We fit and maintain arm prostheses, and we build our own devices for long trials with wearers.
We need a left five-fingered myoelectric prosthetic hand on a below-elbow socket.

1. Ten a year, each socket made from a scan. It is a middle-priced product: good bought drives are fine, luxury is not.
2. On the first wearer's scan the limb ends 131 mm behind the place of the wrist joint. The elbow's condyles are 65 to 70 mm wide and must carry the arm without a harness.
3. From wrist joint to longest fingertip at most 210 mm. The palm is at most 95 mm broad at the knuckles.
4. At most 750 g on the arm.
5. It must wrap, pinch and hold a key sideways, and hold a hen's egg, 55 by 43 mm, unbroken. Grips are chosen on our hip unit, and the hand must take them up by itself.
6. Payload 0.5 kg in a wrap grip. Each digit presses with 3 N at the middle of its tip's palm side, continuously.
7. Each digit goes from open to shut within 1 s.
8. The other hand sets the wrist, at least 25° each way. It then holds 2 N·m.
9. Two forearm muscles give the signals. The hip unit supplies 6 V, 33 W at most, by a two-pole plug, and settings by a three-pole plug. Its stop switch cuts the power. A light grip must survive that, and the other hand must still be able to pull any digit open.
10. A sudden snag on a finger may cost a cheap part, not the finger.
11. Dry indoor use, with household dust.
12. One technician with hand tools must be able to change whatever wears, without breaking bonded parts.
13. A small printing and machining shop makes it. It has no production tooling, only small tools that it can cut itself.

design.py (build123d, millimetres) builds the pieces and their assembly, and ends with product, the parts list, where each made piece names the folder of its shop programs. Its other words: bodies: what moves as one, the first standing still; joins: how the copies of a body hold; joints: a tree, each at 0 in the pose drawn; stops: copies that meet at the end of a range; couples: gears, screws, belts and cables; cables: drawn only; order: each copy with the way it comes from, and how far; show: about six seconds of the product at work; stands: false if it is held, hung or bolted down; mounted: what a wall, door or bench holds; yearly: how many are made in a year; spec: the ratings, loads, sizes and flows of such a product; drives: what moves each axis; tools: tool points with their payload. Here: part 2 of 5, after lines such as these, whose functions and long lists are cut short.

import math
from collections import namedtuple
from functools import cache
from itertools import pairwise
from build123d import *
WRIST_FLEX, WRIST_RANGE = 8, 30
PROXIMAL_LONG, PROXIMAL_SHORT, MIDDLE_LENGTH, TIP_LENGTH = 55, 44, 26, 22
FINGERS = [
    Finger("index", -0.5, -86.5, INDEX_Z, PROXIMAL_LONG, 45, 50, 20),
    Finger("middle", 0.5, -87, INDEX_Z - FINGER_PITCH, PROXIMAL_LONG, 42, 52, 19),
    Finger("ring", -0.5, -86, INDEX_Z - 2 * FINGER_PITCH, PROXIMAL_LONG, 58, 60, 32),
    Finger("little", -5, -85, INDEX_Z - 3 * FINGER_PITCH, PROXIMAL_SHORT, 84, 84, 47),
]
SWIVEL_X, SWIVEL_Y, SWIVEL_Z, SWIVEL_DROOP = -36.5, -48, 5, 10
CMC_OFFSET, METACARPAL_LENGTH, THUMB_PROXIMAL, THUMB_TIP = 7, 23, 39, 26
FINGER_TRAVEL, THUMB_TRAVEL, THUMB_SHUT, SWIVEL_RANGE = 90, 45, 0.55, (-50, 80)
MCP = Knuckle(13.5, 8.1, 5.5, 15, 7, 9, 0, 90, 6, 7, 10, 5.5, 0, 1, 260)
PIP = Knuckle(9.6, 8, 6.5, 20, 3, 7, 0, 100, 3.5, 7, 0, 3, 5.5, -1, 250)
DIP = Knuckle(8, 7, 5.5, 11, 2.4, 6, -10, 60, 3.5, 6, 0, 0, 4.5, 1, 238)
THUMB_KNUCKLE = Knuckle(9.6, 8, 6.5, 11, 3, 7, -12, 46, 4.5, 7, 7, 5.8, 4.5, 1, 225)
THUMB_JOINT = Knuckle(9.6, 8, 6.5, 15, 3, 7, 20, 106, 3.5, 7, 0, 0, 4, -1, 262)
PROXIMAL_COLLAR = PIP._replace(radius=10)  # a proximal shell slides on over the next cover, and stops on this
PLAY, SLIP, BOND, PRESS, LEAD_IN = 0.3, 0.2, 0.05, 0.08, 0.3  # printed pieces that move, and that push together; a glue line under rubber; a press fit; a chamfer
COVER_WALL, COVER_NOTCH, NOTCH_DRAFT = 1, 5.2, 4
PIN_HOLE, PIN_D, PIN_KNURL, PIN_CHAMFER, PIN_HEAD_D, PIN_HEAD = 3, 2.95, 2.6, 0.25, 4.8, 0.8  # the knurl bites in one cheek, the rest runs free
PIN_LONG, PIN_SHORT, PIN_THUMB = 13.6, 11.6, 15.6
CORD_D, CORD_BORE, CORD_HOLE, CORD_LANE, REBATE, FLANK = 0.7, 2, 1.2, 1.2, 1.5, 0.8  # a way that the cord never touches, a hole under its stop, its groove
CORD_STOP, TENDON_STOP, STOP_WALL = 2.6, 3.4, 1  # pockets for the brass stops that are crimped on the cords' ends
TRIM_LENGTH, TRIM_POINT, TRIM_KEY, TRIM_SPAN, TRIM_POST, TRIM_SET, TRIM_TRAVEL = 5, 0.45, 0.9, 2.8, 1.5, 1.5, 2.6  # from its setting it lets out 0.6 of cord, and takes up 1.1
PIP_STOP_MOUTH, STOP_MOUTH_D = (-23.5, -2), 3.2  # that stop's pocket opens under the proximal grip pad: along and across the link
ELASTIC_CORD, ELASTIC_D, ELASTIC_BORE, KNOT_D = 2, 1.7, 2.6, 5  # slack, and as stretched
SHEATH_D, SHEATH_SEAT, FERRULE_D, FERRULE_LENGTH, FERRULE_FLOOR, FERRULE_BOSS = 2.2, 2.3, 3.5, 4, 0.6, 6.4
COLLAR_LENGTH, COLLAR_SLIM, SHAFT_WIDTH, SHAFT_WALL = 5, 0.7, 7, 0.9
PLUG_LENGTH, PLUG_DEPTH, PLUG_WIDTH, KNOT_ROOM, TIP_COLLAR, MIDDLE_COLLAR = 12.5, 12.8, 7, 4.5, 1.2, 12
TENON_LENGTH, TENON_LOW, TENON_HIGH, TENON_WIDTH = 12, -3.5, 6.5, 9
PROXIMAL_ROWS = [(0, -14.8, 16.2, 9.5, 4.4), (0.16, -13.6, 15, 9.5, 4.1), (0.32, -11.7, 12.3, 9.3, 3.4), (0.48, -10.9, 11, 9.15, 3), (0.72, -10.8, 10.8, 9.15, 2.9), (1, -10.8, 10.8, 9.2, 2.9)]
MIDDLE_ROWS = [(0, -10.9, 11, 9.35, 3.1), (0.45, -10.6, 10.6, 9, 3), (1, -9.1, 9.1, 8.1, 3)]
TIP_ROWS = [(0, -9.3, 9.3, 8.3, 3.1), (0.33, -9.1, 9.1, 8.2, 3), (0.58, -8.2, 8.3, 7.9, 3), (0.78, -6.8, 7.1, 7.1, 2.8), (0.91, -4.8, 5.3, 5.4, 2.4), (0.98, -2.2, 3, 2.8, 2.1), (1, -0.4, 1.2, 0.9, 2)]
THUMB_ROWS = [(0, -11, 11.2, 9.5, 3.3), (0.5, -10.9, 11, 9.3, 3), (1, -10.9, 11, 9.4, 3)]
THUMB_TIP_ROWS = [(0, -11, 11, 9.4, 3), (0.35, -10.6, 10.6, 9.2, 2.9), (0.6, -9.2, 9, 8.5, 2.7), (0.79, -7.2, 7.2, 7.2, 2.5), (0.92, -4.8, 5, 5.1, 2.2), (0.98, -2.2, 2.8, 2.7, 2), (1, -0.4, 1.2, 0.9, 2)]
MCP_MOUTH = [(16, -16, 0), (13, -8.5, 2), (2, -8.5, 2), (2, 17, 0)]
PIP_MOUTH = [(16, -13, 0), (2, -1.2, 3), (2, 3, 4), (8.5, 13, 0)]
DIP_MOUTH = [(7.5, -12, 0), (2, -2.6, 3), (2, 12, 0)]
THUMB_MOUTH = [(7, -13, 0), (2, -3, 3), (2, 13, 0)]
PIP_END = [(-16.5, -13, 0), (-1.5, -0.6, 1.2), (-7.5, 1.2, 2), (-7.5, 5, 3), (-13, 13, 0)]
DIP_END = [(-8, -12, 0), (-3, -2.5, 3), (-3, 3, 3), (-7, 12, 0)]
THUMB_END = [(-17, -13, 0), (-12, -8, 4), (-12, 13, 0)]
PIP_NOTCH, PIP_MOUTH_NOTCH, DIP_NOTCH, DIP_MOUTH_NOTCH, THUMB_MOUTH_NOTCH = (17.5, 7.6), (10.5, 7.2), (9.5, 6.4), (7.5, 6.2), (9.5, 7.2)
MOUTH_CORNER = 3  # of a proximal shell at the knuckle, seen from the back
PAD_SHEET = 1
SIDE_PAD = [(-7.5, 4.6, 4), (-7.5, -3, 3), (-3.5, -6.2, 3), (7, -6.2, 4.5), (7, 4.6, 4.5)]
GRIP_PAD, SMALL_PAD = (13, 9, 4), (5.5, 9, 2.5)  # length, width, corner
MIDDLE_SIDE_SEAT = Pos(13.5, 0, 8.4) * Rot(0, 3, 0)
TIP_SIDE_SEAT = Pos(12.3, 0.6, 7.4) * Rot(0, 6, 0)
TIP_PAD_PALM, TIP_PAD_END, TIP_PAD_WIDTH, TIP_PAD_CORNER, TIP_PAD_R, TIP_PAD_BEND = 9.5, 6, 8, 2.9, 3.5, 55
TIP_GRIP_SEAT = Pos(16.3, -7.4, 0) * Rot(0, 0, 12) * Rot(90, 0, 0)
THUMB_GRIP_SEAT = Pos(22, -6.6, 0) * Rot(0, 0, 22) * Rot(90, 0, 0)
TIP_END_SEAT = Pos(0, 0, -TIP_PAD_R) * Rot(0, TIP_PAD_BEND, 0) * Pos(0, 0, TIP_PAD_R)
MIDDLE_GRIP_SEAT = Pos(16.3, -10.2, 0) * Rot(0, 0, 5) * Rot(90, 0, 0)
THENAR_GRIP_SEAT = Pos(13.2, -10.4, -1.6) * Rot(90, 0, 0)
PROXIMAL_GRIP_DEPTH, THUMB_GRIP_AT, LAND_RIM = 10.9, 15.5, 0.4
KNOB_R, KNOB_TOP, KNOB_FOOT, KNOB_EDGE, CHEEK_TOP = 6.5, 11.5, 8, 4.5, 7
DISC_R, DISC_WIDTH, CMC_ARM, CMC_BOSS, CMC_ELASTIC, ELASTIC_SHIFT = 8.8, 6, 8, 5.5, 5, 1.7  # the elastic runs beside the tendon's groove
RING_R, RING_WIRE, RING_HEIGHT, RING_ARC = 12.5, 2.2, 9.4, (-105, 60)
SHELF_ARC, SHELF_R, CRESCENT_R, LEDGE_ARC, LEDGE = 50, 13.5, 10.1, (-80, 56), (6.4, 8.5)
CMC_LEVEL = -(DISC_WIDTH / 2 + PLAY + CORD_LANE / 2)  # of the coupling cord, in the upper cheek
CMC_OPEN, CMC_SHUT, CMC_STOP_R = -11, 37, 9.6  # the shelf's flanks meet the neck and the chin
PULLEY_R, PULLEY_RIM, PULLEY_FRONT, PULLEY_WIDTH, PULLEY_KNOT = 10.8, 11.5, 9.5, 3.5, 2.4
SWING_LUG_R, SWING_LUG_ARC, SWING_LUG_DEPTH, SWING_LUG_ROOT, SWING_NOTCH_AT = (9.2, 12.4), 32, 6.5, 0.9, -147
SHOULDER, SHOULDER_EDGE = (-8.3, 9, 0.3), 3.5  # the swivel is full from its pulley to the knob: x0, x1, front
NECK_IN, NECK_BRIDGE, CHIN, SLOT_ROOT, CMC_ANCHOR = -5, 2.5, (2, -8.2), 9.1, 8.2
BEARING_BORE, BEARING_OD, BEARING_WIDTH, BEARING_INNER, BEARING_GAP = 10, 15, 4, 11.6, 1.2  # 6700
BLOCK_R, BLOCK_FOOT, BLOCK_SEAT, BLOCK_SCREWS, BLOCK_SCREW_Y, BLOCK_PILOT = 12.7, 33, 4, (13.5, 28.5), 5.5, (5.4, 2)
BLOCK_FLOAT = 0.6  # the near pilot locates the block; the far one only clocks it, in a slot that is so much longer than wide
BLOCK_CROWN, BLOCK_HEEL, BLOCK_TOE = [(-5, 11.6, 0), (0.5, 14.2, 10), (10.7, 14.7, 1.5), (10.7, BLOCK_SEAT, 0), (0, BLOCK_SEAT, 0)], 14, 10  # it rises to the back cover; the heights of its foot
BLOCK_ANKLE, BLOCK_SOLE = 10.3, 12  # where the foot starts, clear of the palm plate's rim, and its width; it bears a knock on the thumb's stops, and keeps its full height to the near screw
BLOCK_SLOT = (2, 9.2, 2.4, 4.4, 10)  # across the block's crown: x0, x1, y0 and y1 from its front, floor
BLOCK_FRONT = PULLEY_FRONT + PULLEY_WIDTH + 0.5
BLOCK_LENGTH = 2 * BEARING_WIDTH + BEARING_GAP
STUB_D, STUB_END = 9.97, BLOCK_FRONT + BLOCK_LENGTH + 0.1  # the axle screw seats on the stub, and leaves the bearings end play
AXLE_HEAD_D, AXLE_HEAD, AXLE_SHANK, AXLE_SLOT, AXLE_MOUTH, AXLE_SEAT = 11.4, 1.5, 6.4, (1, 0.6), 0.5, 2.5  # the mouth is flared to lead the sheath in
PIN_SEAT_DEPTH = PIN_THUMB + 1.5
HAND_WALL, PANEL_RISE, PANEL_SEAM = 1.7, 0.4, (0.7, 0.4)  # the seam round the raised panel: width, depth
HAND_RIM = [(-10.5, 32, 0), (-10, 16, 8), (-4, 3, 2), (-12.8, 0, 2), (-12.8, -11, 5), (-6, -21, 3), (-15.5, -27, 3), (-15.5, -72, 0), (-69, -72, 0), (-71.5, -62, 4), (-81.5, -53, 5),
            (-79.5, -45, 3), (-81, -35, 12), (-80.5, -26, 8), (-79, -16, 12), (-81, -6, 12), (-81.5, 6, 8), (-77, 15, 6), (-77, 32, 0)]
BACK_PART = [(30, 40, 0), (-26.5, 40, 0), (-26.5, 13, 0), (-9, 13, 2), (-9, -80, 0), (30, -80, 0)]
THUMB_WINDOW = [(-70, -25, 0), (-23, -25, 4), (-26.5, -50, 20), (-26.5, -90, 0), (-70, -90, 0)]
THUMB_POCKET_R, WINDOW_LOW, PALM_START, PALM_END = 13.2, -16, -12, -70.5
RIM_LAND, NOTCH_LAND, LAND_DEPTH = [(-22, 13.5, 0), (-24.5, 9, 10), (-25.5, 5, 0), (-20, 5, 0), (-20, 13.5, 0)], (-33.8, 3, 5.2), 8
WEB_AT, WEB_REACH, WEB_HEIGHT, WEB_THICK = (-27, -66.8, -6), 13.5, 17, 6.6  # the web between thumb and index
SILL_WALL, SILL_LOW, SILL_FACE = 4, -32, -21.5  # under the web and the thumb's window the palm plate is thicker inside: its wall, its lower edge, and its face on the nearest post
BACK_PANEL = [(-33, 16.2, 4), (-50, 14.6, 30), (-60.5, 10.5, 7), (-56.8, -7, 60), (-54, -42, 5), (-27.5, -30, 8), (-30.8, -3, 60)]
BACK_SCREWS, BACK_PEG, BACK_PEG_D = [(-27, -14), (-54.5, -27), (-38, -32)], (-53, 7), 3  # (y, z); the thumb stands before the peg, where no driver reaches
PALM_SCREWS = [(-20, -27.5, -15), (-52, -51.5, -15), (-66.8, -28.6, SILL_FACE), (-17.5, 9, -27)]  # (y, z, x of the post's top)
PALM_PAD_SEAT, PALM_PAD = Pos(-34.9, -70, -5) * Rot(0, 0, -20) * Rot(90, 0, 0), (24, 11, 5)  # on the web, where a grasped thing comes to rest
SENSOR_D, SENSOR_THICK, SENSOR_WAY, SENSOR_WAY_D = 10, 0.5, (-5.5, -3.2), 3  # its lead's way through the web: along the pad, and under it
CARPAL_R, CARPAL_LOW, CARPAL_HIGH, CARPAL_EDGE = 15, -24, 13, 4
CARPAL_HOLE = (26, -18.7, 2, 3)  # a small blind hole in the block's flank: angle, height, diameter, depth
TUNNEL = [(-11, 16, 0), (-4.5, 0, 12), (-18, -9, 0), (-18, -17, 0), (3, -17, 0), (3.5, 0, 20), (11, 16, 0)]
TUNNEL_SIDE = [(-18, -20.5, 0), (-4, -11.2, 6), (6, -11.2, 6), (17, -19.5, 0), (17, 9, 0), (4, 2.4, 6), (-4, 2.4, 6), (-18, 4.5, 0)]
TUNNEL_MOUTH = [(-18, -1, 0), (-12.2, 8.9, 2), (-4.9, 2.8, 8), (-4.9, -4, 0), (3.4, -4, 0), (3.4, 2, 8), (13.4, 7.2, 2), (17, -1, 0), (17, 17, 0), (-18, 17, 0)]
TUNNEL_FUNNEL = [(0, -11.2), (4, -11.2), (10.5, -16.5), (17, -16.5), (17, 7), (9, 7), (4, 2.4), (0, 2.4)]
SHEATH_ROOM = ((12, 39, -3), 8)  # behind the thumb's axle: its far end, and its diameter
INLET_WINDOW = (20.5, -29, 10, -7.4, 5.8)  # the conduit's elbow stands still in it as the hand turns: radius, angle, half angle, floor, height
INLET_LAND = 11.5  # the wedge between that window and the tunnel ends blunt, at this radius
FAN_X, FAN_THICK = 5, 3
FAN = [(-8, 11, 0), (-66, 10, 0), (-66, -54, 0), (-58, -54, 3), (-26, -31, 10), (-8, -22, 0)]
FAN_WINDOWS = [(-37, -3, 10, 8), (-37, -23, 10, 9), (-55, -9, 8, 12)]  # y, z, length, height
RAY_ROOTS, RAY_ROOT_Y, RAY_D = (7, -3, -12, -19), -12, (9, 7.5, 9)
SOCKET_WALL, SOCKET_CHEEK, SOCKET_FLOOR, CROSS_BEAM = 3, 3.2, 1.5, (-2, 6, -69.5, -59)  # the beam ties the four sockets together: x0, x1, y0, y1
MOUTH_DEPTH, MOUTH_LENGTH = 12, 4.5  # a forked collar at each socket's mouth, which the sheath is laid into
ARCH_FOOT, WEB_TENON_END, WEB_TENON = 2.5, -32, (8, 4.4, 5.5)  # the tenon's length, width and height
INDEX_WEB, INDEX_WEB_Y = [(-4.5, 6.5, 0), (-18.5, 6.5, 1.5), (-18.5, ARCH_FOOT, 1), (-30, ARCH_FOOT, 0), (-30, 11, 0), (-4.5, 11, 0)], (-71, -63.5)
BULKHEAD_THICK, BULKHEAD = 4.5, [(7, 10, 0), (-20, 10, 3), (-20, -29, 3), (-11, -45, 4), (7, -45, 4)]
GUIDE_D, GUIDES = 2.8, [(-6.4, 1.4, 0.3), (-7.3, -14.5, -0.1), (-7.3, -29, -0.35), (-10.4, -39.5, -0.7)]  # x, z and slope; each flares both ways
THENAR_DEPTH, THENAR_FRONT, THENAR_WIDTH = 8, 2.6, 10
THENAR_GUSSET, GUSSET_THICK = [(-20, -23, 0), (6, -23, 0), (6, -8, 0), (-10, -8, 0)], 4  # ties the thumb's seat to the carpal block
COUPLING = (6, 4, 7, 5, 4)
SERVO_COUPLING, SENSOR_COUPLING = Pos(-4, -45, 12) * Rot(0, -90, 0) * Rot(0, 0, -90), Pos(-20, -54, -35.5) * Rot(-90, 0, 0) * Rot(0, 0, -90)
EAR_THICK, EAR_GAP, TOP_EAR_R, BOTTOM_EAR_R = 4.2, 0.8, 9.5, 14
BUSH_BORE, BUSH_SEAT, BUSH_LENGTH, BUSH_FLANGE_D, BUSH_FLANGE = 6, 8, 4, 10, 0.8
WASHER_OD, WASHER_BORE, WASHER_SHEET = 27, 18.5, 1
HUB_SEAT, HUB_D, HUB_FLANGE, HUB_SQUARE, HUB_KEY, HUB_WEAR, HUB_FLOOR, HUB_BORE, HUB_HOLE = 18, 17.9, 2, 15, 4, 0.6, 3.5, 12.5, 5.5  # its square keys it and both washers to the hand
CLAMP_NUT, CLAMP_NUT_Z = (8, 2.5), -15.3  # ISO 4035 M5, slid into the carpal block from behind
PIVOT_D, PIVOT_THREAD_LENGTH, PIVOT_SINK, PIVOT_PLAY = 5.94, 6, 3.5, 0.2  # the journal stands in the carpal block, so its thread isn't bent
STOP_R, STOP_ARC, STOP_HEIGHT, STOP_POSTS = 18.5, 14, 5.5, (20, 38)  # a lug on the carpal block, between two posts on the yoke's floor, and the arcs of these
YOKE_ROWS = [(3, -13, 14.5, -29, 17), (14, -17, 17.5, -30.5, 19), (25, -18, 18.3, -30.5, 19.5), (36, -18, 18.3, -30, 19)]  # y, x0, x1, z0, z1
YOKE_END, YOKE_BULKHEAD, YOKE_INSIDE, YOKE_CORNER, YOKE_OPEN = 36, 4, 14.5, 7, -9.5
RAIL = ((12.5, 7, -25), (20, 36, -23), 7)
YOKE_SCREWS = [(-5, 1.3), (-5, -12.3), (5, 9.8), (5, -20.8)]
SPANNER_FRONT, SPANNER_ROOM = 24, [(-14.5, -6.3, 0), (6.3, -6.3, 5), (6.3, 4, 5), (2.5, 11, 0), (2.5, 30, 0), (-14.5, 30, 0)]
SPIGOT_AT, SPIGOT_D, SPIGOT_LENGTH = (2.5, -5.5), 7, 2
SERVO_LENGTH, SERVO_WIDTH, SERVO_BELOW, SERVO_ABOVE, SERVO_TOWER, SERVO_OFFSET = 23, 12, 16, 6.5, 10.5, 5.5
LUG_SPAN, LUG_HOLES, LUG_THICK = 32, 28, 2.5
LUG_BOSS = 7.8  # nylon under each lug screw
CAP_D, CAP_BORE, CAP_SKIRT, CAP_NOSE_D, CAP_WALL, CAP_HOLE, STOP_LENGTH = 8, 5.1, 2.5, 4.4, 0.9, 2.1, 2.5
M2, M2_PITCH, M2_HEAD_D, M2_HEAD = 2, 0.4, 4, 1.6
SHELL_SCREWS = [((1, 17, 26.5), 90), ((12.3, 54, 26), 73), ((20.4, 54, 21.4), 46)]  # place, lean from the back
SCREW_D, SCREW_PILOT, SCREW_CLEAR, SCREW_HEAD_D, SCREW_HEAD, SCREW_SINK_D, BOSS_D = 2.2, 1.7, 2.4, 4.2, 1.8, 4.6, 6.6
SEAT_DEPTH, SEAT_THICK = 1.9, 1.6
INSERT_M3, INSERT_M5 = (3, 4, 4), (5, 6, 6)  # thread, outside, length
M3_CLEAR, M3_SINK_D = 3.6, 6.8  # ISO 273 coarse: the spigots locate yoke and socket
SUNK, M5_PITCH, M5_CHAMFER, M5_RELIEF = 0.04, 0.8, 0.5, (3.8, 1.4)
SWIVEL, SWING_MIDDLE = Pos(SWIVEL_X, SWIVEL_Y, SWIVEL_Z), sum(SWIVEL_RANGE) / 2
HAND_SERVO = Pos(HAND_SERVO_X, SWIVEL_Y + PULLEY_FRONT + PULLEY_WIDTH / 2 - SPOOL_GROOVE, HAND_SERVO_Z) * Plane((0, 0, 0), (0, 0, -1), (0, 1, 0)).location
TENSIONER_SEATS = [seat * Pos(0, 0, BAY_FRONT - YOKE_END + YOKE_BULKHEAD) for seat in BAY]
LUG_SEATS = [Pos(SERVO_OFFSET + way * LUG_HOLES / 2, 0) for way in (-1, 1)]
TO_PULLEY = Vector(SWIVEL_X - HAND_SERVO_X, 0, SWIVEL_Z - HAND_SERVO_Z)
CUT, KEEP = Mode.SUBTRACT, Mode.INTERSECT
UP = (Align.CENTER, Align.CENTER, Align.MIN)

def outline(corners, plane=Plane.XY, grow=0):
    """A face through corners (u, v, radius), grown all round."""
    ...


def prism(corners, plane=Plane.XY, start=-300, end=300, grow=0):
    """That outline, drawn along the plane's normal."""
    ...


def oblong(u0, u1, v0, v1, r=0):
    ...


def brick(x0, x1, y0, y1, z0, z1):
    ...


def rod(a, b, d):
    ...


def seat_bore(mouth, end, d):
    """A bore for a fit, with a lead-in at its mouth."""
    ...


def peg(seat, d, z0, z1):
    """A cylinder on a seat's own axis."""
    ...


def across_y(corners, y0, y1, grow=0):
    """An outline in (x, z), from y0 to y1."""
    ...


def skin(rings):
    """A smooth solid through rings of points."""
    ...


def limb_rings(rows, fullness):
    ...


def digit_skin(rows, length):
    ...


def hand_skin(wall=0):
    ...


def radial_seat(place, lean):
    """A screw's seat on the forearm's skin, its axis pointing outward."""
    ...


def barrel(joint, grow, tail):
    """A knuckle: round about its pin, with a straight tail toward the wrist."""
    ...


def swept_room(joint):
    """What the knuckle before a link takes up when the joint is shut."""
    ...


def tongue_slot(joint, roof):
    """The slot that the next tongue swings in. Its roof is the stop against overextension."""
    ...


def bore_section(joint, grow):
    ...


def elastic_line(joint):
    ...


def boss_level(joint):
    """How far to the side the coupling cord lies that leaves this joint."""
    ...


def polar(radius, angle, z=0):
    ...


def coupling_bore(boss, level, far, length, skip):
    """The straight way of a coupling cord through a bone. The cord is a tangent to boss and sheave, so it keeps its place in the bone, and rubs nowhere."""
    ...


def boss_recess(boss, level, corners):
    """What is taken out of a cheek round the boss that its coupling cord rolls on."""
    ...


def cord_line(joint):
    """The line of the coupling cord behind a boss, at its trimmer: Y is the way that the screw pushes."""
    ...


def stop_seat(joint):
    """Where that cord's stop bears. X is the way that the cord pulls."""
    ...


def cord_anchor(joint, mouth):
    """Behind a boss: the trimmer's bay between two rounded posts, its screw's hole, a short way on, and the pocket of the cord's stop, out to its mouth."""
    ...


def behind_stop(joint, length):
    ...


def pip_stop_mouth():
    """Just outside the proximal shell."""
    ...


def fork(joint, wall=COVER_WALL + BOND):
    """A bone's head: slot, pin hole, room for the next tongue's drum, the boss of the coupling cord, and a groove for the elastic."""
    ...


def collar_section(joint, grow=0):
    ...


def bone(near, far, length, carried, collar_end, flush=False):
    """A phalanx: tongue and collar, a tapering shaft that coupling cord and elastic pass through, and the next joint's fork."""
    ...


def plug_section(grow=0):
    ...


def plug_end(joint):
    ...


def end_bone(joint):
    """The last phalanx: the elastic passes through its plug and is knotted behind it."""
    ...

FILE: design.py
def pin_notch(joint):
    """Round over the pin's head, with drafted sides down past the hood's rim."""
    shoulder = polar(COVER_NOTCH / 2, NOTCH_DRAFT)
    foot = shoulder + polar(joint.rim + COVER_WALL, NOTCH_DRAFT - 90)
    with BuildSketch(mode=Mode.PRIVATE) as sketch:
        with BuildLine():
            sides = Polyline(shoulder, foot, (-foot.X, foot.Y), (-shoulder.X, shoulder.Y))
            ThreePointArc(sides @ 1, (0, COVER_NOTCH / 2), sides @ 0)
        make_face()
    return sketch.face()


def joint_cover(joint, lower=-1):
    """The black rubber hood of a knuckle. It hides the pin, which enters by a notch in the lower flank."""
    with BuildPart() as part:
        add(barrel(joint, 0, joint.tail))
        add(barrel(joint, -COVER_WALL, joint.tail + 1), mode=CUT)
        split(bisect_by=Plane.XZ.offset(joint.rim), keep=Keep.BOTTOM)
        extrude(outline(tongue_slot(joint, joint.tongue + 2 * PLAY)), joint.width / 2 + PLAY, both=True, mode=CUT)
        extrude(outline(tongue_slot(joint, joint.tongue + ELASTIC_CORD)), ELASTIC_CORD / 2 + SLIP, both=True, mode=CUT)
        if joint.boss:
            extrude(outline(oblong(0, 20, -20, joint.boss)), boss_level(joint) + joint.side * CORD_LANE / 2, dir=(0, 0, 1), mode=CUT)
        if joint is MCP:  # the key's way to the trimmer, under the back cover
            add(cord_line(MCP) * across_y(oblong(-MCP.tail, M2 / 2 + SLIP, -M2 / 2 - SLIP, M2 / 2 + SLIP, M2 / 2), -20, 0), mode=CUT)
        extrude(pin_notch(joint), 2 * joint.half, dir=(0, 0, lower), mode=CUT)
    return part.part


def knurled_pin(length):
    """A hinge pin, knurled under its head. The head stops it on the cheek, and a blade under its rim draws it out again. Z = 0 under the head"""
    r, knurl, head = PIN_D / 2, (PIN_HOLE + PRESS) / 2, PIN_HEAD_D / 2
    return turned((0, -length), (r - PIN_CHAMFER, -length), (r, PIN_CHAMFER - length), (r, -PIN_KNURL), (knurl, PIN_CHAMFER - PIN_KNURL), (knurl, 0),
                  (head - LEAD_IN, 0), (head, LEAD_IN), (head, PIN_HEAD), (0, PIN_HEAD))


def make_pin():
    return knurled_pin(PIN_LONG)


def make_short_pin():
    return knurled_pin(PIN_SHORT)


def make_thumb_pin():
    return knurled_pin(PIN_THUMB)


def back_notch(at, notch):
    """The tongue-shaped notch through which the black cover shows on the back of a shell."""
    with BuildPart() as part:
        with BuildSketch(Plane.XZ):
            with Locations((at, 0)):
                Ellipse(*notch)
        extrude(amount=-20)
    return part.part


def pad_corners(kind):
    length, width, corner = SMALL_PAD if kind == "small" else GRIP_PAD
    return SIDE_PAD if kind == "side" else oblong(-length / 2, length / 2, -width / 2, width / 2, corner)


def pad_layer(kind, z0, z1, grow=0):
    """A pad's outline, grown all round, between two heights over its land. A tip's pad has its origin where its bend begins."""
    if kind != "tip":
        return prism(pad_corners(kind), Plane.XY, z0, z1, grow)
    half, corner = TIP_PAD_WIDTH / 2 + grow, TIP_PAD_CORNER + grow
    leg = lambda length: prism([(0, -half, 0), (length, -half, corner), (length, half, corner), (0, half, 0)], Plane.XY, z0, z1)
    with BuildPart() as part:
        revolve(outline(oblong(-half, half, z0, z1), Plane.YZ), Axis((0, 0, -TIP_PAD_R), (0, 1, 0)), TIP_PAD_BEND)
        add([leg(-TIP_PAD_PALM - grow), TIP_END_SEAT * leg(TIP_PAD_END + grow)])
    return part.part


def proximal_grip_seat(along):
    return Pos(along, -PROXIMAL_GRIP_DEPTH, 0) * Rot(90, 0, 0)


def shell(rows, length, near, mouth, rooms, end=None, notches=(), pads=(), lower=-1):
    """A white finger shell: the lofted skin, flat lands for its pads, its two rims, and the room for bone and knuckles."""
    far_rim = [(length + u, v, r) for u, v, r in end[::-1]] if end else [(length + 2, 15, 0), (length + 2, -15, 0)]
    with BuildPart() as part:
        add(digit_skin(rows, length))
        for seat, kind in pads:
            add(seat * pad_layer(kind, -3, 0, LAND_RIM))
            add(seat * pad_layer(kind, 0, 4, LAND_RIM + 1), mode=CUT)
        extrude(outline(mouth + [(far_rim[0][0], 18, 0)] + far_rim[1:]), 15, both=True, mode=KEEP)
        for room in rooms:
            add(room, mode=CUT)
        add(swept_room(near), mode=CUT)
        for at, notch in notches:
            add(back_notch(at, notch), mode=CUT)
        for at in (0, length) if end else (0,):  # the pins' heads pass the lower flank
            add(rod((at, 0, 0), (at, 0, 15 * lower), COVER_NOTCH), mode=CUT)
    return part.part


def sleeve_room(joint, length, start=-1):
    return [prism(bore_section(joint, 2 * BOND), Plane.YZ, start, length + 1)]


def stepped_room(joint, length):
    """Slides over the bone's collar until its step meets the tail of the next cover."""
    step = length - joint.tail - BOND
    return [prism(collar_section(joint, SLIP), Plane.YZ, -1, step + 0.01)] + sleeve_room(joint, length, step)


def proximal_shell(length):
    rooms = sleeve_room(PIP, length) + [prism(collar_section(PROXIMAL_COLLAR, SLIP), Plane.YZ, 0, MCP.radius + COLLAR_LENGTH + BOND)]
    flank = PROXIMAL_ROWS[0][3] + PLAY
    rooms.append(brick(0, MCP.radius, -20, 20, -20, 20) - across_y(oblong(MCP_MOUTH[-1][0] - BOND, length, -flank, flank, MOUTH_CORNER), -20, 20))
    rooms.append(Pos(length, 0) * rod(stop_seat(PIP).position, pip_stop_mouth(), STOP_MOUTH_D))
    return shell(PROXIMAL_ROWS, length, MCP, MCP_MOUTH, rooms, PIP_END, [(length, PIP_NOTCH)], [(proximal_grip_seat(length / 2 + 1.5), "grip")])


def tip_room(joint):
    """Collar, plug, and a well for the elastic's knot, which opens under the tip's pad."""
    end = plug_end(joint)
    return [prism(collar_section(joint, SLIP), Plane.YZ, 0, joint.radius + TIP_COLLAR + BOND), prism(plug_section(SLIP), Plane.YZ, 1, end + PLAY),
            prism(oblong(-15, elastic_line(joint) + 1, -KNOT_D / 2, KNOT_D / 2, 2), Plane.YZ, end, end + KNOT_ROOM)]


def pad(corners, sheet=PAD_SHEET):
    with BuildPart() as part:
        extrude(outline(corners), sheet, dir=(0, 0, 1))
    return part.part


def make_knuckle():
    """A metacarpal's head, with the tenon that seats in the palm frame. The sheath's ferrule sits on the drum's tangent; the pockets for the elastic's knot and the coupling cord's stop open behind."""
    sheath = lambda x: (x - MCP.tail, -MCP.drum, 0)
    with BuildPart() as part:
        add(prism(oblong(TENON_LOW, TENON_HIGH, -TENON_WIDTH / 2, TENON_WIDTH / 2, 1), Plane.YZ, -MCP.tail - TENON_LENGTH, -MCP.tail))
        chamfer(part.faces().sort_by(Axis.X)[0].edges(), 0.5)
        add(fork(MCP))
        add(rod(sheath(0), sheath(FERRULE_LENGTH + 1), FERRULE_BOSS))
        add(brick(-MCP.tail, KNOT_ROOM - MCP.tail, TENON_HIGH, 20, ELASTIC_BORE / 2 + PLAY - KNOT_D, ELASTIC_BORE / 2 + PLAY), mode=CUT)
        add(cord_anchor(MCP, behind_stop(MCP, STOP_LENGTH + 1)), mode=CUT)
        add(seat_bore(sheath(0), sheath(FERRULE_LENGTH - 1), FERRULE_D + PLAY), mode=CUT)
        add(rod(sheath(0), sheath(MCP.tail), CORD_HOLE + SLIP), mode=CUT)
        add(rod((-MCP.tail - TENON_LENGTH / 2, -9, 0), (-MCP.tail - TENON_LENGTH / 2, 9, 0), SCREW_PILOT), mode=CUT)
    return part.part


def make_proximal_bone():
    return bone(MCP, PIP, PROXIMAL_LONG, PROXIMAL_COLLAR, MCP.radius + COLLAR_LENGTH)


def make_little_bone():
    return bone(MCP, PIP, PROXIMAL_SHORT, PROXIMAL_COLLAR, MCP.radius + COLLAR_LENGTH)


def make_middle_bone():
    return bone(PIP, DIP, MIDDLE_LENGTH, PIP, MIDDLE_COLLAR, flush=True)


def make_tip_bone():
    return end_bone(DIP)


def make_thumb_bone():
    return bone(THUMB_KNUCKLE, THUMB_JOINT, THUMB_PROXIMAL, THUMB_JOINT, THUMB_KNUCKLE.radius + COLLAR_LENGTH)


def make_thumb_tip_bone():
    return end_bone(THUMB_JOINT)


def make_mcp_cover():
    return joint_cover(MCP)


def make_pip_cover():
    return joint_cover(PIP)


def make_thumb_cover():
    return joint_cover(THUMB_JOINT, 1)


def make_dip_cover():
    return joint_cover(DIP)


def make_proximal_shell():
    return proximal_shell(PROXIMAL_LONG)


def make_little_shell():
    return proximal_shell(PROXIMAL_SHORT)


def make_middle_shell():
    rooms = sleeve_room(DIP, MIDDLE_LENGTH) + [prism(collar_section(PIP, SLIP), Plane.YZ, 0, MIDDLE_COLLAR + BOND)]
    return shell(MIDDLE_ROWS, MIDDLE_LENGTH, PIP, PIP_MOUTH, rooms, DIP_END, [(0, PIP_MOUTH_NOTCH), (MIDDLE_LENGTH, DIP_NOTCH)], [(MIDDLE_SIDE_SEAT, "side"), (MIDDLE_GRIP_SEAT, "small")])


def make_tip_shell():
    return shell(TIP_ROWS, TIP_LENGTH, DIP, DIP_MOUTH, tip_room(DIP), None, [(0, DIP_MOUTH_NOTCH)], [(TIP_SIDE_SEAT, "side"), (TIP_GRIP_SEAT, "tip")])


def make_thumb_shell():
    return shell(THUMB_ROWS, THUMB_PROXIMAL, THUMB_KNUCKLE, THUMB_MOUTH, stepped_room(THUMB_JOINT, THUMB_PROXIMAL), THUMB_END, [], [(proximal_grip_seat(THUMB_GRIP_AT), "grip")], 1)


def make_thumb_tip_shell():
    return shell(THUMB_TIP_ROWS, THUMB_TIP, THUMB_JOINT, PIP_MOUTH, tip_room(THUMB_JOINT), None, [(0, THUMB_MOUTH_NOTCH)], [(THUMB_GRIP_SEAT, "tip")], 1)


def make_side_pad():
    return pad(pad_corners("side"))


def make_grip_pad():
    return pad(pad_corners("grip"))


def make_tip_pad():
    return pad_layer("tip", 0, PAD_SHEET)


def make_small_pad():
    return pad(pad_corners("small"))


# ================================================================ thumb base (Z points down, Y to the wrist)
def sector(r0, r1, start, end, z=0):
    with BuildSketch(Plane.XY.offset(z)) as sketch:
        with BuildLine():
            inner, outer = CenterArc((0, 0), r0, start, end - start), CenterArc((0, 0), r1, start, end - start)
            Line(inner @ 0, outer @ 0)
            Line(inner @ 1, outer @ 1)
        make_face()
    return sketch.sketch


def make_thumb_metacarpal():
    """A disc that the tendon wraps, a ledge inside a guard ring, a land for a pad, and the bare fork of the thumb's knuckle."""
    tail, knuckle = METACARPAL_LENGTH - THUMB_KNUCKLE.tail, Pos(METACARPAL_LENGTH, 0)
    with BuildPart() as part:
        extrude(sector(KNOB_R + PLAY, SHELF_R, -SHELF_ARC, SHELF_ARC), CHEEK_TOP, both=True)
        Cylinder(DISC_R, DISC_WIDTH)
        Hole(PIN_HOLE / 2)
        extrude(sector(CMC_ARM - CORD_D / 2, DISC_R + 1, 150, 359 - SHELF_ARC), CORD_LANE / 2, both=True, mode=CUT)
        extrude(sector(CMC_ELASTIC - ELASTIC_CORD / 2, DISC_R + 1, SHELF_ARC + 1, 151 + CMC_SHUT, ELASTIC_SHIFT - 1.2), DISC_WIDTH, dir=(0, 0, 1), mode=CUT)
        add(knuckle * fork(THUMB_KNUCKLE, 0))
        add(prism(pad_corners("small"), Plane(THENAR_GRIP_SEAT), -4, 0, LAND_RIM))
        add(knuckle * cord_line(THUMB_KNUCKLE) * prism(oblong(-TRIM_SPAN - PLAY, TRIM_SPAN + PLAY, 0, TRIM_TRAVEL + 1.4, 1), Plane.XY, -M2, M2))  # roofs the trimmer's bay
        add(rod((2, -CMC_ARM, 0), (METACARPAL_LENGTH, -THUMB_KNUCKLE.drum, 0), CORD_BORE), mode=CUT)
        add(rod((0, CMC_ELASTIC + PLAY, ELASTIC_SHIFT), (tail + 3, THUMB_KNUCKLE.tongue + ELASTIC_BORE / 2, 0), ELASTIC_BORE), mode=CUT)
        add(coupling_bore(CMC_BOSS, CMC_LEVEL, THUMB_KNUCKLE, METACARPAL_LENGTH, 0), mode=CUT)
        add([knuckle * way for way in cord_anchor(THUMB_KNUCKLE, behind_stop(THUMB_KNUCKLE, 3 * STOP_LENGTH))], mode=CUT)
        extrude(sector(KNOB_R + PLAY + 0.1, RING_R, *LEDGE_ARC, -LEDGE[1]), LEDGE[1] - LEDGE[0], dir=(0, 0, 1))
        add(Rot(0, 0, RING_ARC[0]) * Pos(0, 0, -RING_HEIGHT) * guard_ring())
    return part.part


def guard_ring():
    arc = RING_ARC[1] - RING_ARC[0]
    with BuildPart() as part:
        with BuildSketch(Plane.XZ):
            with Locations((RING_R, 0)):
                Circle(RING_WIRE)
        revolve(axis=Axis.Z, revolution_arc=arc)
        fillet([e for face in part.faces().filter_by(GeomType.PLANE) for e in face.edges()], RING_WIRE - 0.6)
    return part.part


def make_thumb_gaiter():
    """A crescent of black rubber that closes the gap between knob and ring."""
    with BuildPart() as part:
        extrude(sector(KNOB_R + PLAY + 0.1, CRESCENT_R, *LEDGE_ARC), PAD_SHEET, dir=(0, 0, 1))
    return part.part


def pulley_knot():
    """The way to the side of the pulley that faces away from its spool in the middle of the swing."""
    return TO_PULLEY.normalized().rotate(Axis.Y, SWIVEL_DROOP - 180 - SWING_MIDDLE)


def about_swivel(r0, r1, middle, half, y0, y1):
    """A sector round the opposition axis; angles run from X toward Z."""
    return Solid.extrude((Plane.XZ.offset(-y0) * sector(r0, r1, middle - half, middle + half)).face(), Vector(0, y1 - y0, 0))


def swivel_shoulder():
    """The pulley's round, carried on over the upper cheek. Beside the slot it goes deeper, round the trimmer."""
    (x0, x1, front), slot = SHOULDER, DISC_WIDTH / 2 + PLAY
    with BuildPart() as part:
        add(rod((0, front, 0), (0, PULLEY_FRONT, 0), 2 * PULLEY_RIM))
        fillet(part.edges().sort_by(Axis.Y)[0], SHOULDER_EDGE)
        add(across_y([(x0, -20, 0), (x1, -20, 0), (x1, -slot, 0), (CMC_OFFSET - DISC_R - PLAY, -slot, 0), (CMC_OFFSET - DISC_R - PLAY, CMC_LEVEL + M2 + PLAY, 0), (x0, CMC_LEVEL + M2 + PLAY, 0)], 0, 20), mode=KEEP)
    return part.part


def make_thumb_swivel():
    """The fork of the thumb's first joint with its two stops and its cord's boss, the opposition pulley with its stop lug, and a hollow stub axle. Origin: on the opposition axis, level with the pin."""
    back, middle, slot = PULLEY_FRONT + PULLEY_WIDTH, PULLEY_FRONT + PULLEY_WIDTH / 2, DISC_WIDTH / 2 + PLAY
    chin, neck = ((CMC_OFFSET + CMC_STOP_R * math.cos(a), CMC_STOP_R * math.sin(a), 0) for a in map(math.radians, (-SHELF_ARC - CMC_SHUT, SHELF_ARC - CMC_OPEN)))
    with BuildPart() as part:
        with Locations((CMC_OFFSET, 0)):
            Cylinder(KNOB_R, 2 * KNOB_TOP)
        fillet(part.edges().filter_by(Plane.XY), KNOB_EDGE)
        split(bisect_by=Plane.XY.offset(KNOB_FOOT), keep=Keep.BOTTOM)
        extrude(outline([(NECK_IN, PULLEY_FRONT + 0.8, 0), (NECK_IN, NECK_BRIDGE - 1, 2), (*CHIN, 2), chin, (CMC_OFFSET, 0, 0), neck, (neck[0] - 1, PULLEY_FRONT + 0.8, 0)]), CHEEK_TOP - 1, both=True)
        extrude(outline([(-20, -20, 0), (20, -20, 0), (20, SLOT_ROOT, 0), (NECK_IN + 2, SLOT_ROOT, 0), (NECK_IN + 2, NECK_BRIDGE, 0), (-20, NECK_BRIDGE, 0)]), slot, both=True, mode=CUT)
        add(swivel_shoulder())
        with BuildSketch():
            Polygon((0, PULLEY_FRONT), (PULLEY_RIM, PULLEY_FRONT), (PULLEY_RIM, middle - 0.8), (PULLEY_R - CORD_D / 2, middle), (PULLEY_RIM, middle + 0.8), (PULLEY_RIM, back),
                    (BEARING_INNER / 2, back), (BEARING_INNER / 2, BLOCK_FRONT), (STUB_D / 2, BLOCK_FRONT), (STUB_D / 2, STUB_END - LEAD_IN), (STUB_D / 2 - LEAD_IN, STUB_END), (0, STUB_END), align=None)
        revolve(axis=Axis.Y)
        add(seat_bore((0, STUB_END, 0), (0, STUB_END - INSERT_M5[2] - 1, 0), INSERT_M5[1] - PRESS), mode=CUT)
        add(about_swivel(*SWING_LUG_R, SWING_NOTCH_AT + 180 - SWIVEL_DROOP + SWING_MIDDLE, SWING_LUG_ARC, back - SWING_LUG_ROOT, BLOCK_FRONT + SWING_LUG_DEPTH - PLAY))
        add(rod((0, 0, 0), (0, STUB_END, 0), CORD_BORE + SLIP), mode=CUT)
        add(seat_bore((CMC_OFFSET, 0, KNOB_FOOT), (CMC_OFFSET, 0, KNOB_FOOT - PIN_SEAT_DEPTH), PIN_HOLE), mode=CUT)
        lane = [(-CMC_ANCHOR, CMC_BOSS - CORD_LANE / 2, 0), (0, CMC_BOSS - CORD_LANE / 2, 0), (0, 0, 0), (KNOB_R + 1, -KNOB_R / 2, 0), (KNOB_R + 1, CMC_BOSS + CORD_LANE / 2, 0), (-CMC_ANCHOR, CMC_BOSS + CORD_LANE / 2, 0)]
        add([Pos(CMC_OFFSET, 0) * way for way in (boss_recess(CMC_BOSS, CMC_LEVEL, lane), *cord_anchor(None, behind_stop(None, STOP_LENGTH)))], mode=CUT)
        add(rod((NECK_IN - 1, CMC_ELASTIC + 0.5, ELASTIC_SHIFT), (0, CMC_ELASTIC + 0.5, ELASTIC_SHIFT), ELASTIC_BORE), mode=CUT)  # the elastic is knotted behind this bridge
        add(Pos(0, middle, 0) * rod(pulley_knot() * (PULLEY_R - 2), pulley_knot() * (PULLEY_RIM + 1), PULLEY_KNOT), mode=CUT)  # takes the knot in the opposition cord
    return part.part


def make_thumb_block():
    """The swivel's bearing block, in the hand's directions, with its origin on the opposition axis. Its foot sits on two pilots of the palm frame."""
    back, heel = BLOCK_FRONT + BLOCK_LENGTH, BEARING_OD / 2 + 2
    with BuildPart() as part:
        add(rod((0, BLOCK_FRONT, 0), (0, back, 0), 2 * BLOCK_R))
        add(across_y(BLOCK_CROWN, BLOCK_FRONT, back))
        add(across_y([(BLOCK_ANKLE, BLOCK_SEAT, 0), (BLOCK_FOOT, BLOCK_SEAT, 0), (BLOCK_FOOT, BLOCK_TOE, 2), (BLOCK_SCREWS[0], BLOCK_HEEL, 0), (BLOCK_ANKLE, BLOCK_HEEL, 0)], BLOCK_FRONT, BLOCK_FRONT + BLOCK_SOLE))
        add(brick(heel, BLOCK_FOOT, 0, 30, -20, BLOCK_SEAT), mode=CUT)
        for y, inward in ((BLOCK_FRONT, 1), (back, -1)):
            add(seat_bore((0, y, 0), (0, y + inward * BEARING_WIDTH, 0), BEARING_OD - PRESS), mode=CUT)
        add(rod((0, 0, 0), (0, back, 0), BEARING_OD - 1.6), mode=CUT)
        add(about_swivel(SWING_LUG_R[0] - PLAY, BLOCK_R + 1, SWING_NOTCH_AT, SWIVEL_RANGE[1] - SWING_MIDDLE + SWING_LUG_ARC, BLOCK_FRONT, BLOCK_FRONT + SWING_LUG_DEPTH), mode=CUT)
        x0, x1, y0, y1, floor = BLOCK_SLOT
        add(prism(oblong(x0, x1, BLOCK_FRONT + y0, BLOCK_FRONT + y1, 0.7), Plane.XY, floor, 20), mode=CUT)
        (near, far), bore, roof = block_screws(Pos()), BLOCK_PILOT[0] + SLIP, BLOCK_PILOT[1] + SLIP - 4
        add([peg(near, SCREW_SINK_D, 0, BLOCK_HEEL), peg(near, SCREW_CLEAR, -4, 0), near * seat_bore((0, 0, -4), (0, 0, roof), bore)], mode=CUT)
        for width, z0, z1, taper in ((SCREW_SINK_D, 0, 5, 0), (SCREW_CLEAR, -4, 0, 0), (bore, -4, roof, 0), (bore + 2 * LEAD_IN, -4, LEAD_IN - 4, 45)):
            with BuildSketch(Plane(far).offset(z0)):
                SlotCenterToCenter(BLOCK_FLOAT, width)
            extrude(amount=z1 - z0, taper=taper, mode=CUT)
    return part.part


def m5_shank(length):
    """The half section of an M5 end, from its tip to its shoulder at Z = 0."""
    r, (neck, relief) = INSERT_M5[0] / 2, M5_RELIEF
    return [(r - M5_CHAMFER, -length), (r, M5_CHAMFER - length), (r, -relief), (neck / 2, -relief), (neck / 2, 0)]


def slotted(profile, slot):
    """A screw turned to a half section, and slotted across its head."""
    (width, depth), top = slot, max(z for _, z in profile)
    with BuildPart() as part:
        add(turned(*profile))
        with Locations((0, 0, top - depth)):
            Box(20, width, 2 * depth, align=UP, mode=CUT)
    return part.part

def make_axle_screw():
    """Keeps the swivel in its bearings. The thumb's sheath ends in a seat in its head, and the tendon runs on along the opposition axis. Z = 0 under the head"""
    bore, seat, head = CORD_HOLE / 2, SHEATH_SEAT / 2, AXLE_HEAD_D / 2
    return slotted([(bore, -AXLE_SHANK), *m5_shank(AXLE_SHANK), (head, 0), (head, AXLE_HEAD - LEAD_IN), (head - LEAD_IN, AXLE_HEAD),
                    (seat + AXLE_MOUTH, AXLE_HEAD), (seat, AXLE_HEAD - AXLE_MOUTH), (seat, AXLE_HEAD - AXLE_SEAT), (bore, AXLE_HEAD - AXLE_SEAT)], AXLE_SLOT)


# ================================================================ palm
def knuckle_place(finger):
    return Pos(finger.x, finger.y, finger.z) * Rot(0, 0, -90)


def tenon_screw(finger):
    return knuckle_place(finger) * Pos(-MCP.tail - TENON_LENGTH / 2, TENON_HIGH + SOCKET_WALL, 0) * Rot(-90, 0, 0)


def block_screws(block=SWIVEL):
    return [block * Pos(x, BLOCK_FRONT + BLOCK_SCREW_Y, BLOCK_SEAT + 4) for x in BLOCK_SCREWS]


def palmward(x, y, z):
    """A seat whose screw is driven from the palm side."""
    return Pos(x, y, z) * Rot(0, -90, 0)


def ray(start, end):
    """A metacarpal shaft, waisted like the bone."""
    way = Vector(end) - Vector(start)
    return Solid.make_loft([Wire.make_circle(d / 2, Plane(Vector(start) + way * (k / 2), x_dir=way.cross(Vector(0, 0, 1)), z_dir=way)) for k, d in enumerate(RAY_D)])


def hub_socket():
    """The room for the hub's square end, with its lead-in. Z = 0 at its mouth."""
    side = HUB_SQUARE + SLIP
    with BuildPart() as part:
        Box(side, side, HUB_KEY + HUB_WEAR, align=UP)
        with BuildSketch():
            Rectangle(side + 2 * LEAD_IN, side + 2 * LEAD_IN)
        extrude(amount=LEAD_IN, taper=45)
        add(seat_bore((0, 0, 0), (0, 0, HUB_KEY + HUB_WEAR), HUB_SEAT + SLIP), mode=KEEP)
    return part.part


def web_tenon(grow=0):
    """The tenon on the index's arch; grown, its mortise in the web. It bears on the mortise's floor."""
    length, width, height = WEB_TENON
    with BuildPart() as part:
        add(prism(oblong(WEB_AT[1] - width / 2, WEB_AT[1] + width / 2, ARCH_FOOT, ARCH_FOOT + height, 0.8), Plane.YZ, WEB_TENON_END, WEB_TENON_END + length, grow))
        if not grow:
            chamfer(part.faces().sort_by(Axis.X)[0].edges(), LEAD_IN)
    return part.part


def make_palm_frame():
    """Carpal block, four metacarpal shafts on a fan-shaped web, the knuckles' sockets, and the seats of the thumb's block and servo."""
    lugs = (HAND_SERVO * Pos(0, 0, LUG_THICK)).position.Y
    arm_y, arm_z = SWIVEL_Y + BLOCK_FRONT + THENAR_FRONT, SWIVEL_Z + BLOCK_SEAT
    with BuildPart() as part:
        add(rod((0, 0, CARPAL_LOW), (0, 0, CARPAL_HIGH), 2 * CARPAL_R))
        fillet(part.edges().sort_by(Axis.Z)[-1], CARPAL_EDGE)
        chamfer(part.edges().sort_by(Axis.Z)[0], 0.8)
        add(prism(FAN, Plane.YZ, FAN_X, FAN_X + FAN_THICK))
        for y, z, length, height in FAN_WINDOWS:
            add(prism(oblong(y - length / 2, y + length / 2, z - height / 2, z + height / 2, 3), Plane.YZ), mode=CUT)
        for finger, root in zip(FINGERS, RAY_ROOTS):
            floor, half = -MCP.tail - TENON_LENGTH - SOCKET_FLOOR, TENON_WIDTH / 2 + SOCKET_CHEEK
            add(ray((FAN_X + 1, RAY_ROOT_Y, root), (finger.x + 4, finger.y - floor - 1, finger.z + (2 if finger.name == "little" else 0))))
            add(knuckle_place(finger) * prism(oblong(TENON_LOW - SOCKET_WALL, TENON_HIGH + SOCKET_WALL, -half, half, 3), Plane.YZ, floor, -MCP.tail) & hand_skin(HAND_WALL + PLAY))
            add(knuckle_place(finger) * prism(oblong(-MOUTH_DEPTH, TENON_HIGH, -TENON_WIDTH / 2, TENON_WIDTH / 2, 3), Plane.YZ, -MCP.tail - MOUTH_LENGTH, -MCP.tail))
        add(brick(*CROSS_BEAM, FINGERS[-1].z + 2, FINGERS[0].z))
        add(across_y(BULKHEAD, lugs, lugs + BULKHEAD_THICK))
        add([peg(HAND_SERVO * seat, BOSS_D - 1, LUG_THICK + 1, LUG_THICK + LUG_BOSS) for seat in LUG_SEATS])
        add(across_y(oblong(SWIVEL_X + BEARING_OD / 2 + 2 + PLAY, FAN_X + 1, arm_z - THENAR_DEPTH, arm_z, 0.5), arm_y, arm_y + THENAR_WIDTH))
        add(prism(THENAR_GUSSET, Plane.XY, arm_z - GUSSET_THICK - 0.2, arm_z - 0.2))
        add([peg(seat, BLOCK_PILOT[0], -5, BLOCK_PILOT[1] - 4) for seat in block_screws()])
        for y, z, top in PALM_SCREWS:
            add(rod((top, y, z), (FAN_X + 0.5, y, z), BOSS_D - 1))
            add(peg(palmward(top, y, z), SCREW_PILOT, -7, 0), mode=CUT)
        for y, z in BACK_SCREWS:
            add(peg(palmward(FAN_X, y, z), BOSS_D + 1, -FAN_THICK, 0))
            add(peg(palmward(FAN_X, y, z), SCREW_SINK_D + 0.6, 0, 8), mode=CUT)
            add(peg(palmward(FAN_X, y, z), BOSS_D + 0.6, -10, -FAN_THICK), mode=CUT)
            add(peg(palmward(FAN_X, y, z), SCREW_CLEAR, -FAN_THICK, 0), mode=CUT)
        add(peg(palmward(FAN_X, *BACK_PEG), BOSS_D + 1, -FAN_THICK, 0))
        add(peg(palmward(FAN_X, *BACK_PEG), BOSS_D + 0.6, -10, -FAN_THICK), mode=CUT)
        add(palmward(FAN_X, *BACK_PEG) * seat_bore((0, 0, -FAN_THICK), (0, 0, 1), BACK_PEG_D + SLIP), mode=CUT)
        # sockets, the servo's bay and the sheaths' ways
        for finger in FINGERS:
            add(knuckle_place(finger) * prism(oblong(TENON_LOW - PLAY, TENON_HIGH, -TENON_WIDTH / 2 - SLIP, TENON_WIDTH / 2 + SLIP, 0.8), Plane.YZ, -MCP.tail - TENON_LENGTH - PLAY, 0), mode=CUT)
            add(knuckle_place(finger) * prism(oblong(-20, FERRULE_D / 2 + PLAY - MCP.drum, -FERRULE_D / 2 - PLAY, FERRULE_D / 2 + PLAY, FERRULE_D / 2), Plane.YZ, -MCP.tail - MOUTH_LENGTH - 1, 0), mode=CUT)
            add(knuckle_place(finger) * rod(stop_seat(MCP).position, behind_stop(MCP, STOP_LENGTH + 1), CORD_STOP + PLAY), mode=CUT)
            add(peg(tenon_screw(finger), SCREW_CLEAR, -SOCKET_WALL - 1, 0), mode=CUT)
            add(peg(tenon_screw(finger), SCREW_SINK_D + 0.4, 0, 8), mode=CUT)
        add(across_y(INDEX_WEB, *INDEX_WEB_Y) & hand_skin(HAND_WALL + PLAY))
        add(web_tenon())
        add(HAND_SERVO * brick(SERVO_OFFSET - SERVO_LENGTH / 2 - PLAY, SERVO_OFFSET + SERVO_LENGTH / 2 + PLAY, -SERVO_WIDTH / 2 - PLAY, SERVO_WIDTH / 2 + PLAY, 0, SERVO_TOWER), mode=CUT)
        for seat in LUG_SEATS:
            add(peg(HAND_SERVO * seat, SCREW_PILOT, 0, SERVO_TOWER), mode=CUT)
        for seat in block_screws():
            add(peg(seat, SCREW_PILOT, -4 - THENAR_DEPTH, 0), mode=CUT)
        add([Solid.make_cone(GUIDE_D / 2, GUIDE_D / 2 + 0.7, BULKHEAD_THICK, Plane((x, lugs + BULKHEAD_THICK / 2, z), z_dir=(0, -side, side * slope))) for x, z, slope in GUIDES for side in (-1, 1)], mode=CUT)
        add(prism(TUNNEL) & prism(TUNNEL_SIDE, Plane.YZ), mode=CUT)
        add(prism(TUNNEL_MOUTH) & turned(*TUNNEL_FUNNEL), mode=CUT)
        reach, angle, half, floor, height = INLET_WINDOW
        extrude(sector(1, reach, angle - WRIST_RANGE - half, angle + WRIST_RANGE + half, floor), height, dir=(0, 0, 1), mode=CUT)
        extrude(sector(1, INLET_LAND, -90, angle, floor), height, dir=(0, 0, 1), mode=CUT)
        angle, height, d, depth = CARPAL_HOLE
        add(rod(polar(CARPAL_R - depth, angle, height), polar(CARPAL_R + 1, angle, height), d), mode=CUT)
        # the wrist: the stop lug, the upper pivot's seat, the hub's square socket and the slot for the clamp's nut
        extrude(sector(CARPAL_R - 2, STOP_R, 90 - STOP_ARC, 90 + STOP_ARC, CARPAL_LOW), STOP_HEIGHT, dir=(0, 0, 1))
        add([seat_bore((0, 0, CARPAL_HIGH), (0, 0, CARPAL_HIGH - PIVOT_SINK), BUSH_BORE), rod((0, 0, CARPAL_HIGH), (0, 0, 0), INSERT_M5[1] - PRESS)], mode=CUT)
        add(rod((0, 0, CARPAL_LOW), (0, 0, BOTTOM_EAR - EAR_THICK - 5), 2 * (BOTTOM_EAR_R + 2 * PLAY)), mode=CUT)
        add(Pos(0, 0, CARPAL_LOW) * hub_socket(), mode=CUT)
        add(rod((0, 0, CARPAL_LOW), (0, 0, 0), HUB_HOLE), mode=CUT)
        half, corner = CLAMP_NUT[0] / 2 + SLIP / 2, (CLAMP_NUT[0] / 2 + SLIP / 2) / math.cos(math.radians(30))
        add(prism([(-half, CARPAL_R, 0), (-half, -corner / 2, 0), (0, -corner, 0), (half, -corner / 2, 0), (half, CARPAL_R, 0)], Plane.XY, CLAMP_NUT_Z, CLAMP_NUT_Z + CLAMP_NUT[1] + SLIP), mode=CUT)
    return part.part


def hand_openings(front=-90):
    """The room that the thumb's base turns in, and that its sheath bends in."""
    return [prism([(x, max(y, front), r) for x, y, r in THUMB_WINDOW], Plane.XY, WINDOW_LOW, 40), SWIVEL * rod((0, max(front - SWIVEL_Y, -22), 0), (0, BLOCK_FRONT + BLOCK_LENGTH + 0.5, 0), 2 * THUMB_POCKET_R),
            SWIVEL * rod((0, BLOCK_FRONT, 0), (0, STUB_END + AXLE_HEAD + 0.5, 0), AXLE_HEAD_D + 1), SWIVEL * rod((0, STUB_END, 0), *SHEATH_ROOM)]


def thumb_web():
    with BuildPart() as part:
        with BuildSketch(Plane.XZ):
            Ellipse(WEB_REACH, WEB_HEIGHT)
        extrude(amount=WEB_THICK / 2, both=True)
        fillet(part.edges().filter_by(Plane.XZ), WEB_THICK / 2 - 0.5)
        split(bisect_by=Plane.YZ.offset(2), keep=Keep.BOTTOM)
    return Pos(*WEB_AT) * part.part


def make_back_cover():
    """One white skin over the back of the hand and the ball of the thumb, screwed from inside."""
    with BuildPart() as part:
        add(hand_skin())
        add(prism(BACK_PANEL, Plane.YZ, 0, 40, PANEL_SEAM[0]) - hand_skin(PANEL_SEAM[1]), mode=CUT)
        add(hand_skin(-PANEL_RISE) & prism(BACK_PANEL, Plane.YZ, 0, 40))
        add(prism(HAND_RIM, Plane.YZ), mode=KEEP)
        add(across_y(BACK_PART, -100, 10), mode=KEEP)
        add(hand_skin(HAND_WALL), mode=CUT)
        add(hand_openings(), mode=CUT)
        for y, z in BACK_SCREWS:
            add(peg(palmward(FAN_X + FAN_THICK, y, z), BOSS_D - 1, -15, 0) & hand_skin(HAND_WALL / 2))
            add(peg(palmward(FAN_X + FAN_THICK, y, z), SCREW_PILOT, -7.1, 0), mode=CUT)
        add(peg(palmward(FAN_X + FAN_THICK, *BACK_PEG), BOSS_D - 1, -15, 0) & hand_skin(HAND_WALL / 2))
        add(peg(palmward(FAN_X + FAN_THICK, *BACK_PEG), BACK_PEG_D, 0, FAN_THICK))
    return part.part


def palm_pad_corners():
    length, width, corner = PALM_PAD
    return oblong(-width / 2, width / 2, -length / 2, length / 2, corner)


def palm_sill():
    """What the palm plate keeps inside its wall, to carry the web's root to the screws. It clears the servo's case."""
    case = HAND_SERVO * prism(oblong(SERVO_OFFSET - SERVO_LENGTH / 2, SERVO_OFFSET + SERVO_LENGTH / 2, -SERVO_WIDTH / 2, SERVO_WIDTH / 2, 1), Plane.XY, -SERVO_BELOW - 2 * PLAY, SERVO_ABOVE, 2 * PLAY)
    return brick(-60, SILL_FACE, PALM_END - 1, PALM_START, SILL_LOW, WINDOW_LOW) - hand_skin(SILL_WALL) - case


def make_palm_plate():
    """Closes the palm. A land on the web carries the force sensor under the palm pad, and a seat inside its coupling"""
    behind_web, (along, under), (width, height, length, _, _) = WEB_AT[1] + WEB_THICK / 2 + PLAY, SENSOR_WAY, COUPLING
    with BuildPart() as part:
        add(hand_skin())
        add(thumb_web())
        add(prism(HAND_RIM, Plane.YZ), mode=KEEP)
        add(across_y(BACK_PART, -100, 10, PLAY), mode=CUT)
        add(brick(-60, 60, PALM_END, PALM_START, -80, 60), mode=KEEP)
        add(hand_skin(HAND_WALL) - palm_sill(), mode=CUT)
        add(hand_openings(behind_web), mode=CUT)
        x, z, d = NOTCH_LAND
        add([across_y(RIM_LAND, PALM_START - LAND_DEPTH, 0), rod((x, PALM_START - LAND_DEPTH, z), (x, 0, z), d)], mode=CUT)
        add(brick(-60, 0, behind_web, SWIVEL_Y, WINDOW_LOW, 40), mode=CUT)
        add(prism(palm_pad_corners(), Plane(PALM_PAD_SEAT), under - 1, 0, LAND_RIM))
        add(prism(palm_pad_corners(), Plane(PALM_PAD_SEAT), 0, 4, LAND_RIM + 1), mode=CUT)
        add(SENSOR_COUPLING * brick(-width / 2, width / 2, -10, -height / 2, -length, 0) & hand_skin(HAND_WALL / 2))
        for y, z, top in PALM_SCREWS:
            add(peg(palmward(top, y, z), BOSS_D, 0, 20) & hand_skin(HAND_WALL / 2))
            add(peg(palmward(top, y, z), SCREW_CLEAR, 0, SEAT_THICK), mode=CUT)
            add(peg(palmward(top, y, z), SCREW_SINK_D, SEAT_THICK, 30), mode=CUT)
        add(web_tenon(SLIP / 2), mode=CUT)
        add(peg(PALM_PAD_SEAT, SENSOR_D + SLIP, -SENSOR_THICK, 0), mode=CUT)
        add(peg(PALM_PAD_SEAT * Pos(0, along), SENSOR_WAY_D, under - 0.5, 0), mode=CUT)
        add(PALM_PAD_SEAT * rod((-1, along, under), (15, along, under), SENSOR_WAY_D - 0.6), mode=CUT)
    return part.part


def make_palm_pad():
    return pad(palm_pad_corners(), 2 * PAD_SHEET)


# ================================================================ wrist
TOP_EAR, BOTTOM_EAR = CARPAL_HIGH + EAR_GAP, CARPAL_LOW - WASHER_SHEET
PIVOT_SEAT, HUB_FACE = Pos(0, 0, CARPAL_HIGH - PIVOT_SINK), Pos(0, 0, BOTTOM_EAR - EAR_THICK - WASHER_SHEET)


def cover_post(seat, length):
    """The post under a cover's screw, and its pilot hole."""
    top = -SEAT_DEPTH - SEAT_THICK
    return peg(seat, BOSS_D - 1, top - length, top), peg(seat, SCREW_PILOT, top - 6, top + 1)


def make_wrist_yoke():
    """Two ears for the wrist's pivots on a channel that is open toward the palm side. Its bulkhead carries the five tensioners; spanners reach the two rear ones through roof and floor."""
    body, bulkhead, swing, floor = skin(limb_rings(YOKE_ROWS, (3.2, 3, 3, 3.6))), YOKE_END - YOKE_BULKHEAD, WRIST_RANGE + STOP_ARC, BOTTOM_EAR - EAR_THICK
    post_height = EAR_THICK + WASHER_SHEET + STOP_HEIGHT
    with BuildPart() as part:
        add(body)
        add(rod((RAIL[0]), RAIL[1], RAIL[2]) & brick(-40, 40, 0, YOKE_END, -40, 40))
        add(brick(-40, YOKE_OPEN, 0, 50, -40, TOP_EAR), mode=CUT)
        for z, r in ((TOP_EAR, TOP_EAR_R), (floor, BOTTOM_EAR_R)):
            add(rod((0, 0, z), (0, 0, z + EAR_THICK), 2 * r))
        add([rod((0, 0, TOP_EAR + EAR_THICK), (0, 0, 40), BUSH_FLANGE_D + 2), rod((0, 0, floor), (0, 0, -40), WASHER_OD + 2 * PLAY)], mode=CUT)
        add(across_y(oblong(-40, YOKE_INSIDE, BOTTOM_EAR, TOP_EAR, YOKE_CORNER), 0, bulkhead), mode=CUT)
        for seat, out in ((TENSIONER_SEATS[0], 1), (TENSIONER_SEATS[2], -1)):
            x, _, z = seat.position
            add(across_y([(x + u, z + out * v, r) for u, v, r in SPANNER_ROOM], SPANNER_FRONT, bulkhead), mode=CUT)
        extrude(sector(BOTTOM_EAR_R - 1, STOP_R, 90, 90 + swing + STOP_POSTS[1], floor), post_height, dir=(0, 0, 1))
        add(Solid.extrude(sector(BOTTOM_EAR_R - 1, STOP_R, 90 - swing - STOP_POSTS[0], 90, floor).face(), Vector(0, 0, post_height)) & body)
        add(rod((0, 0, BOTTOM_EAR), (0, 0, TOP_EAR), 2 * (CARPAL_R + 2 * PLAY)), mode=CUT)
        extrude(sector(CARPAL_R, STOP_R + PLAY, 90 - swing, 90 + swing, BOTTOM_EAR), WASHER_SHEET + STOP_HEIGHT + PLAY, dir=(0, 0, 1), mode=CUT)
        add([seat_bore((0, 0, TOP_EAR + EAR_THICK), (0, 0, 0), BUSH_SEAT), seat_bore((0, 0, floor), (0, 0, BOTTOM_EAR), HUB_SEAT)], mode=CUT)
        x, z = SPIGOT_AT
        add(rod((x, YOKE_END - 1, z), (x, YOKE_END + SPIGOT_LENGTH, z), SPIGOT_D - SLIP))
        with Locations(*[Pos(x, bulkhead, z) * Rot(90, 0, 0) for x, z in YOKE_SCREWS]):
            CounterSinkHole(M3_CLEAR / 2, M3_SINK_D / 2, YOKE_BULKHEAD, 90)
        add([seat * seat_bore((0, 0, 0), (0, 0, -YOKE_BULKHEAD), INSERT_M3[1]) for seat in TENSIONER_SEATS], mode=CUT)
        post, pilot = cover_post(radial_seat(*SHELL_SCREWS[0]), 6)
        add(post)
        add(pilot, mode=CUT)
    return part.part
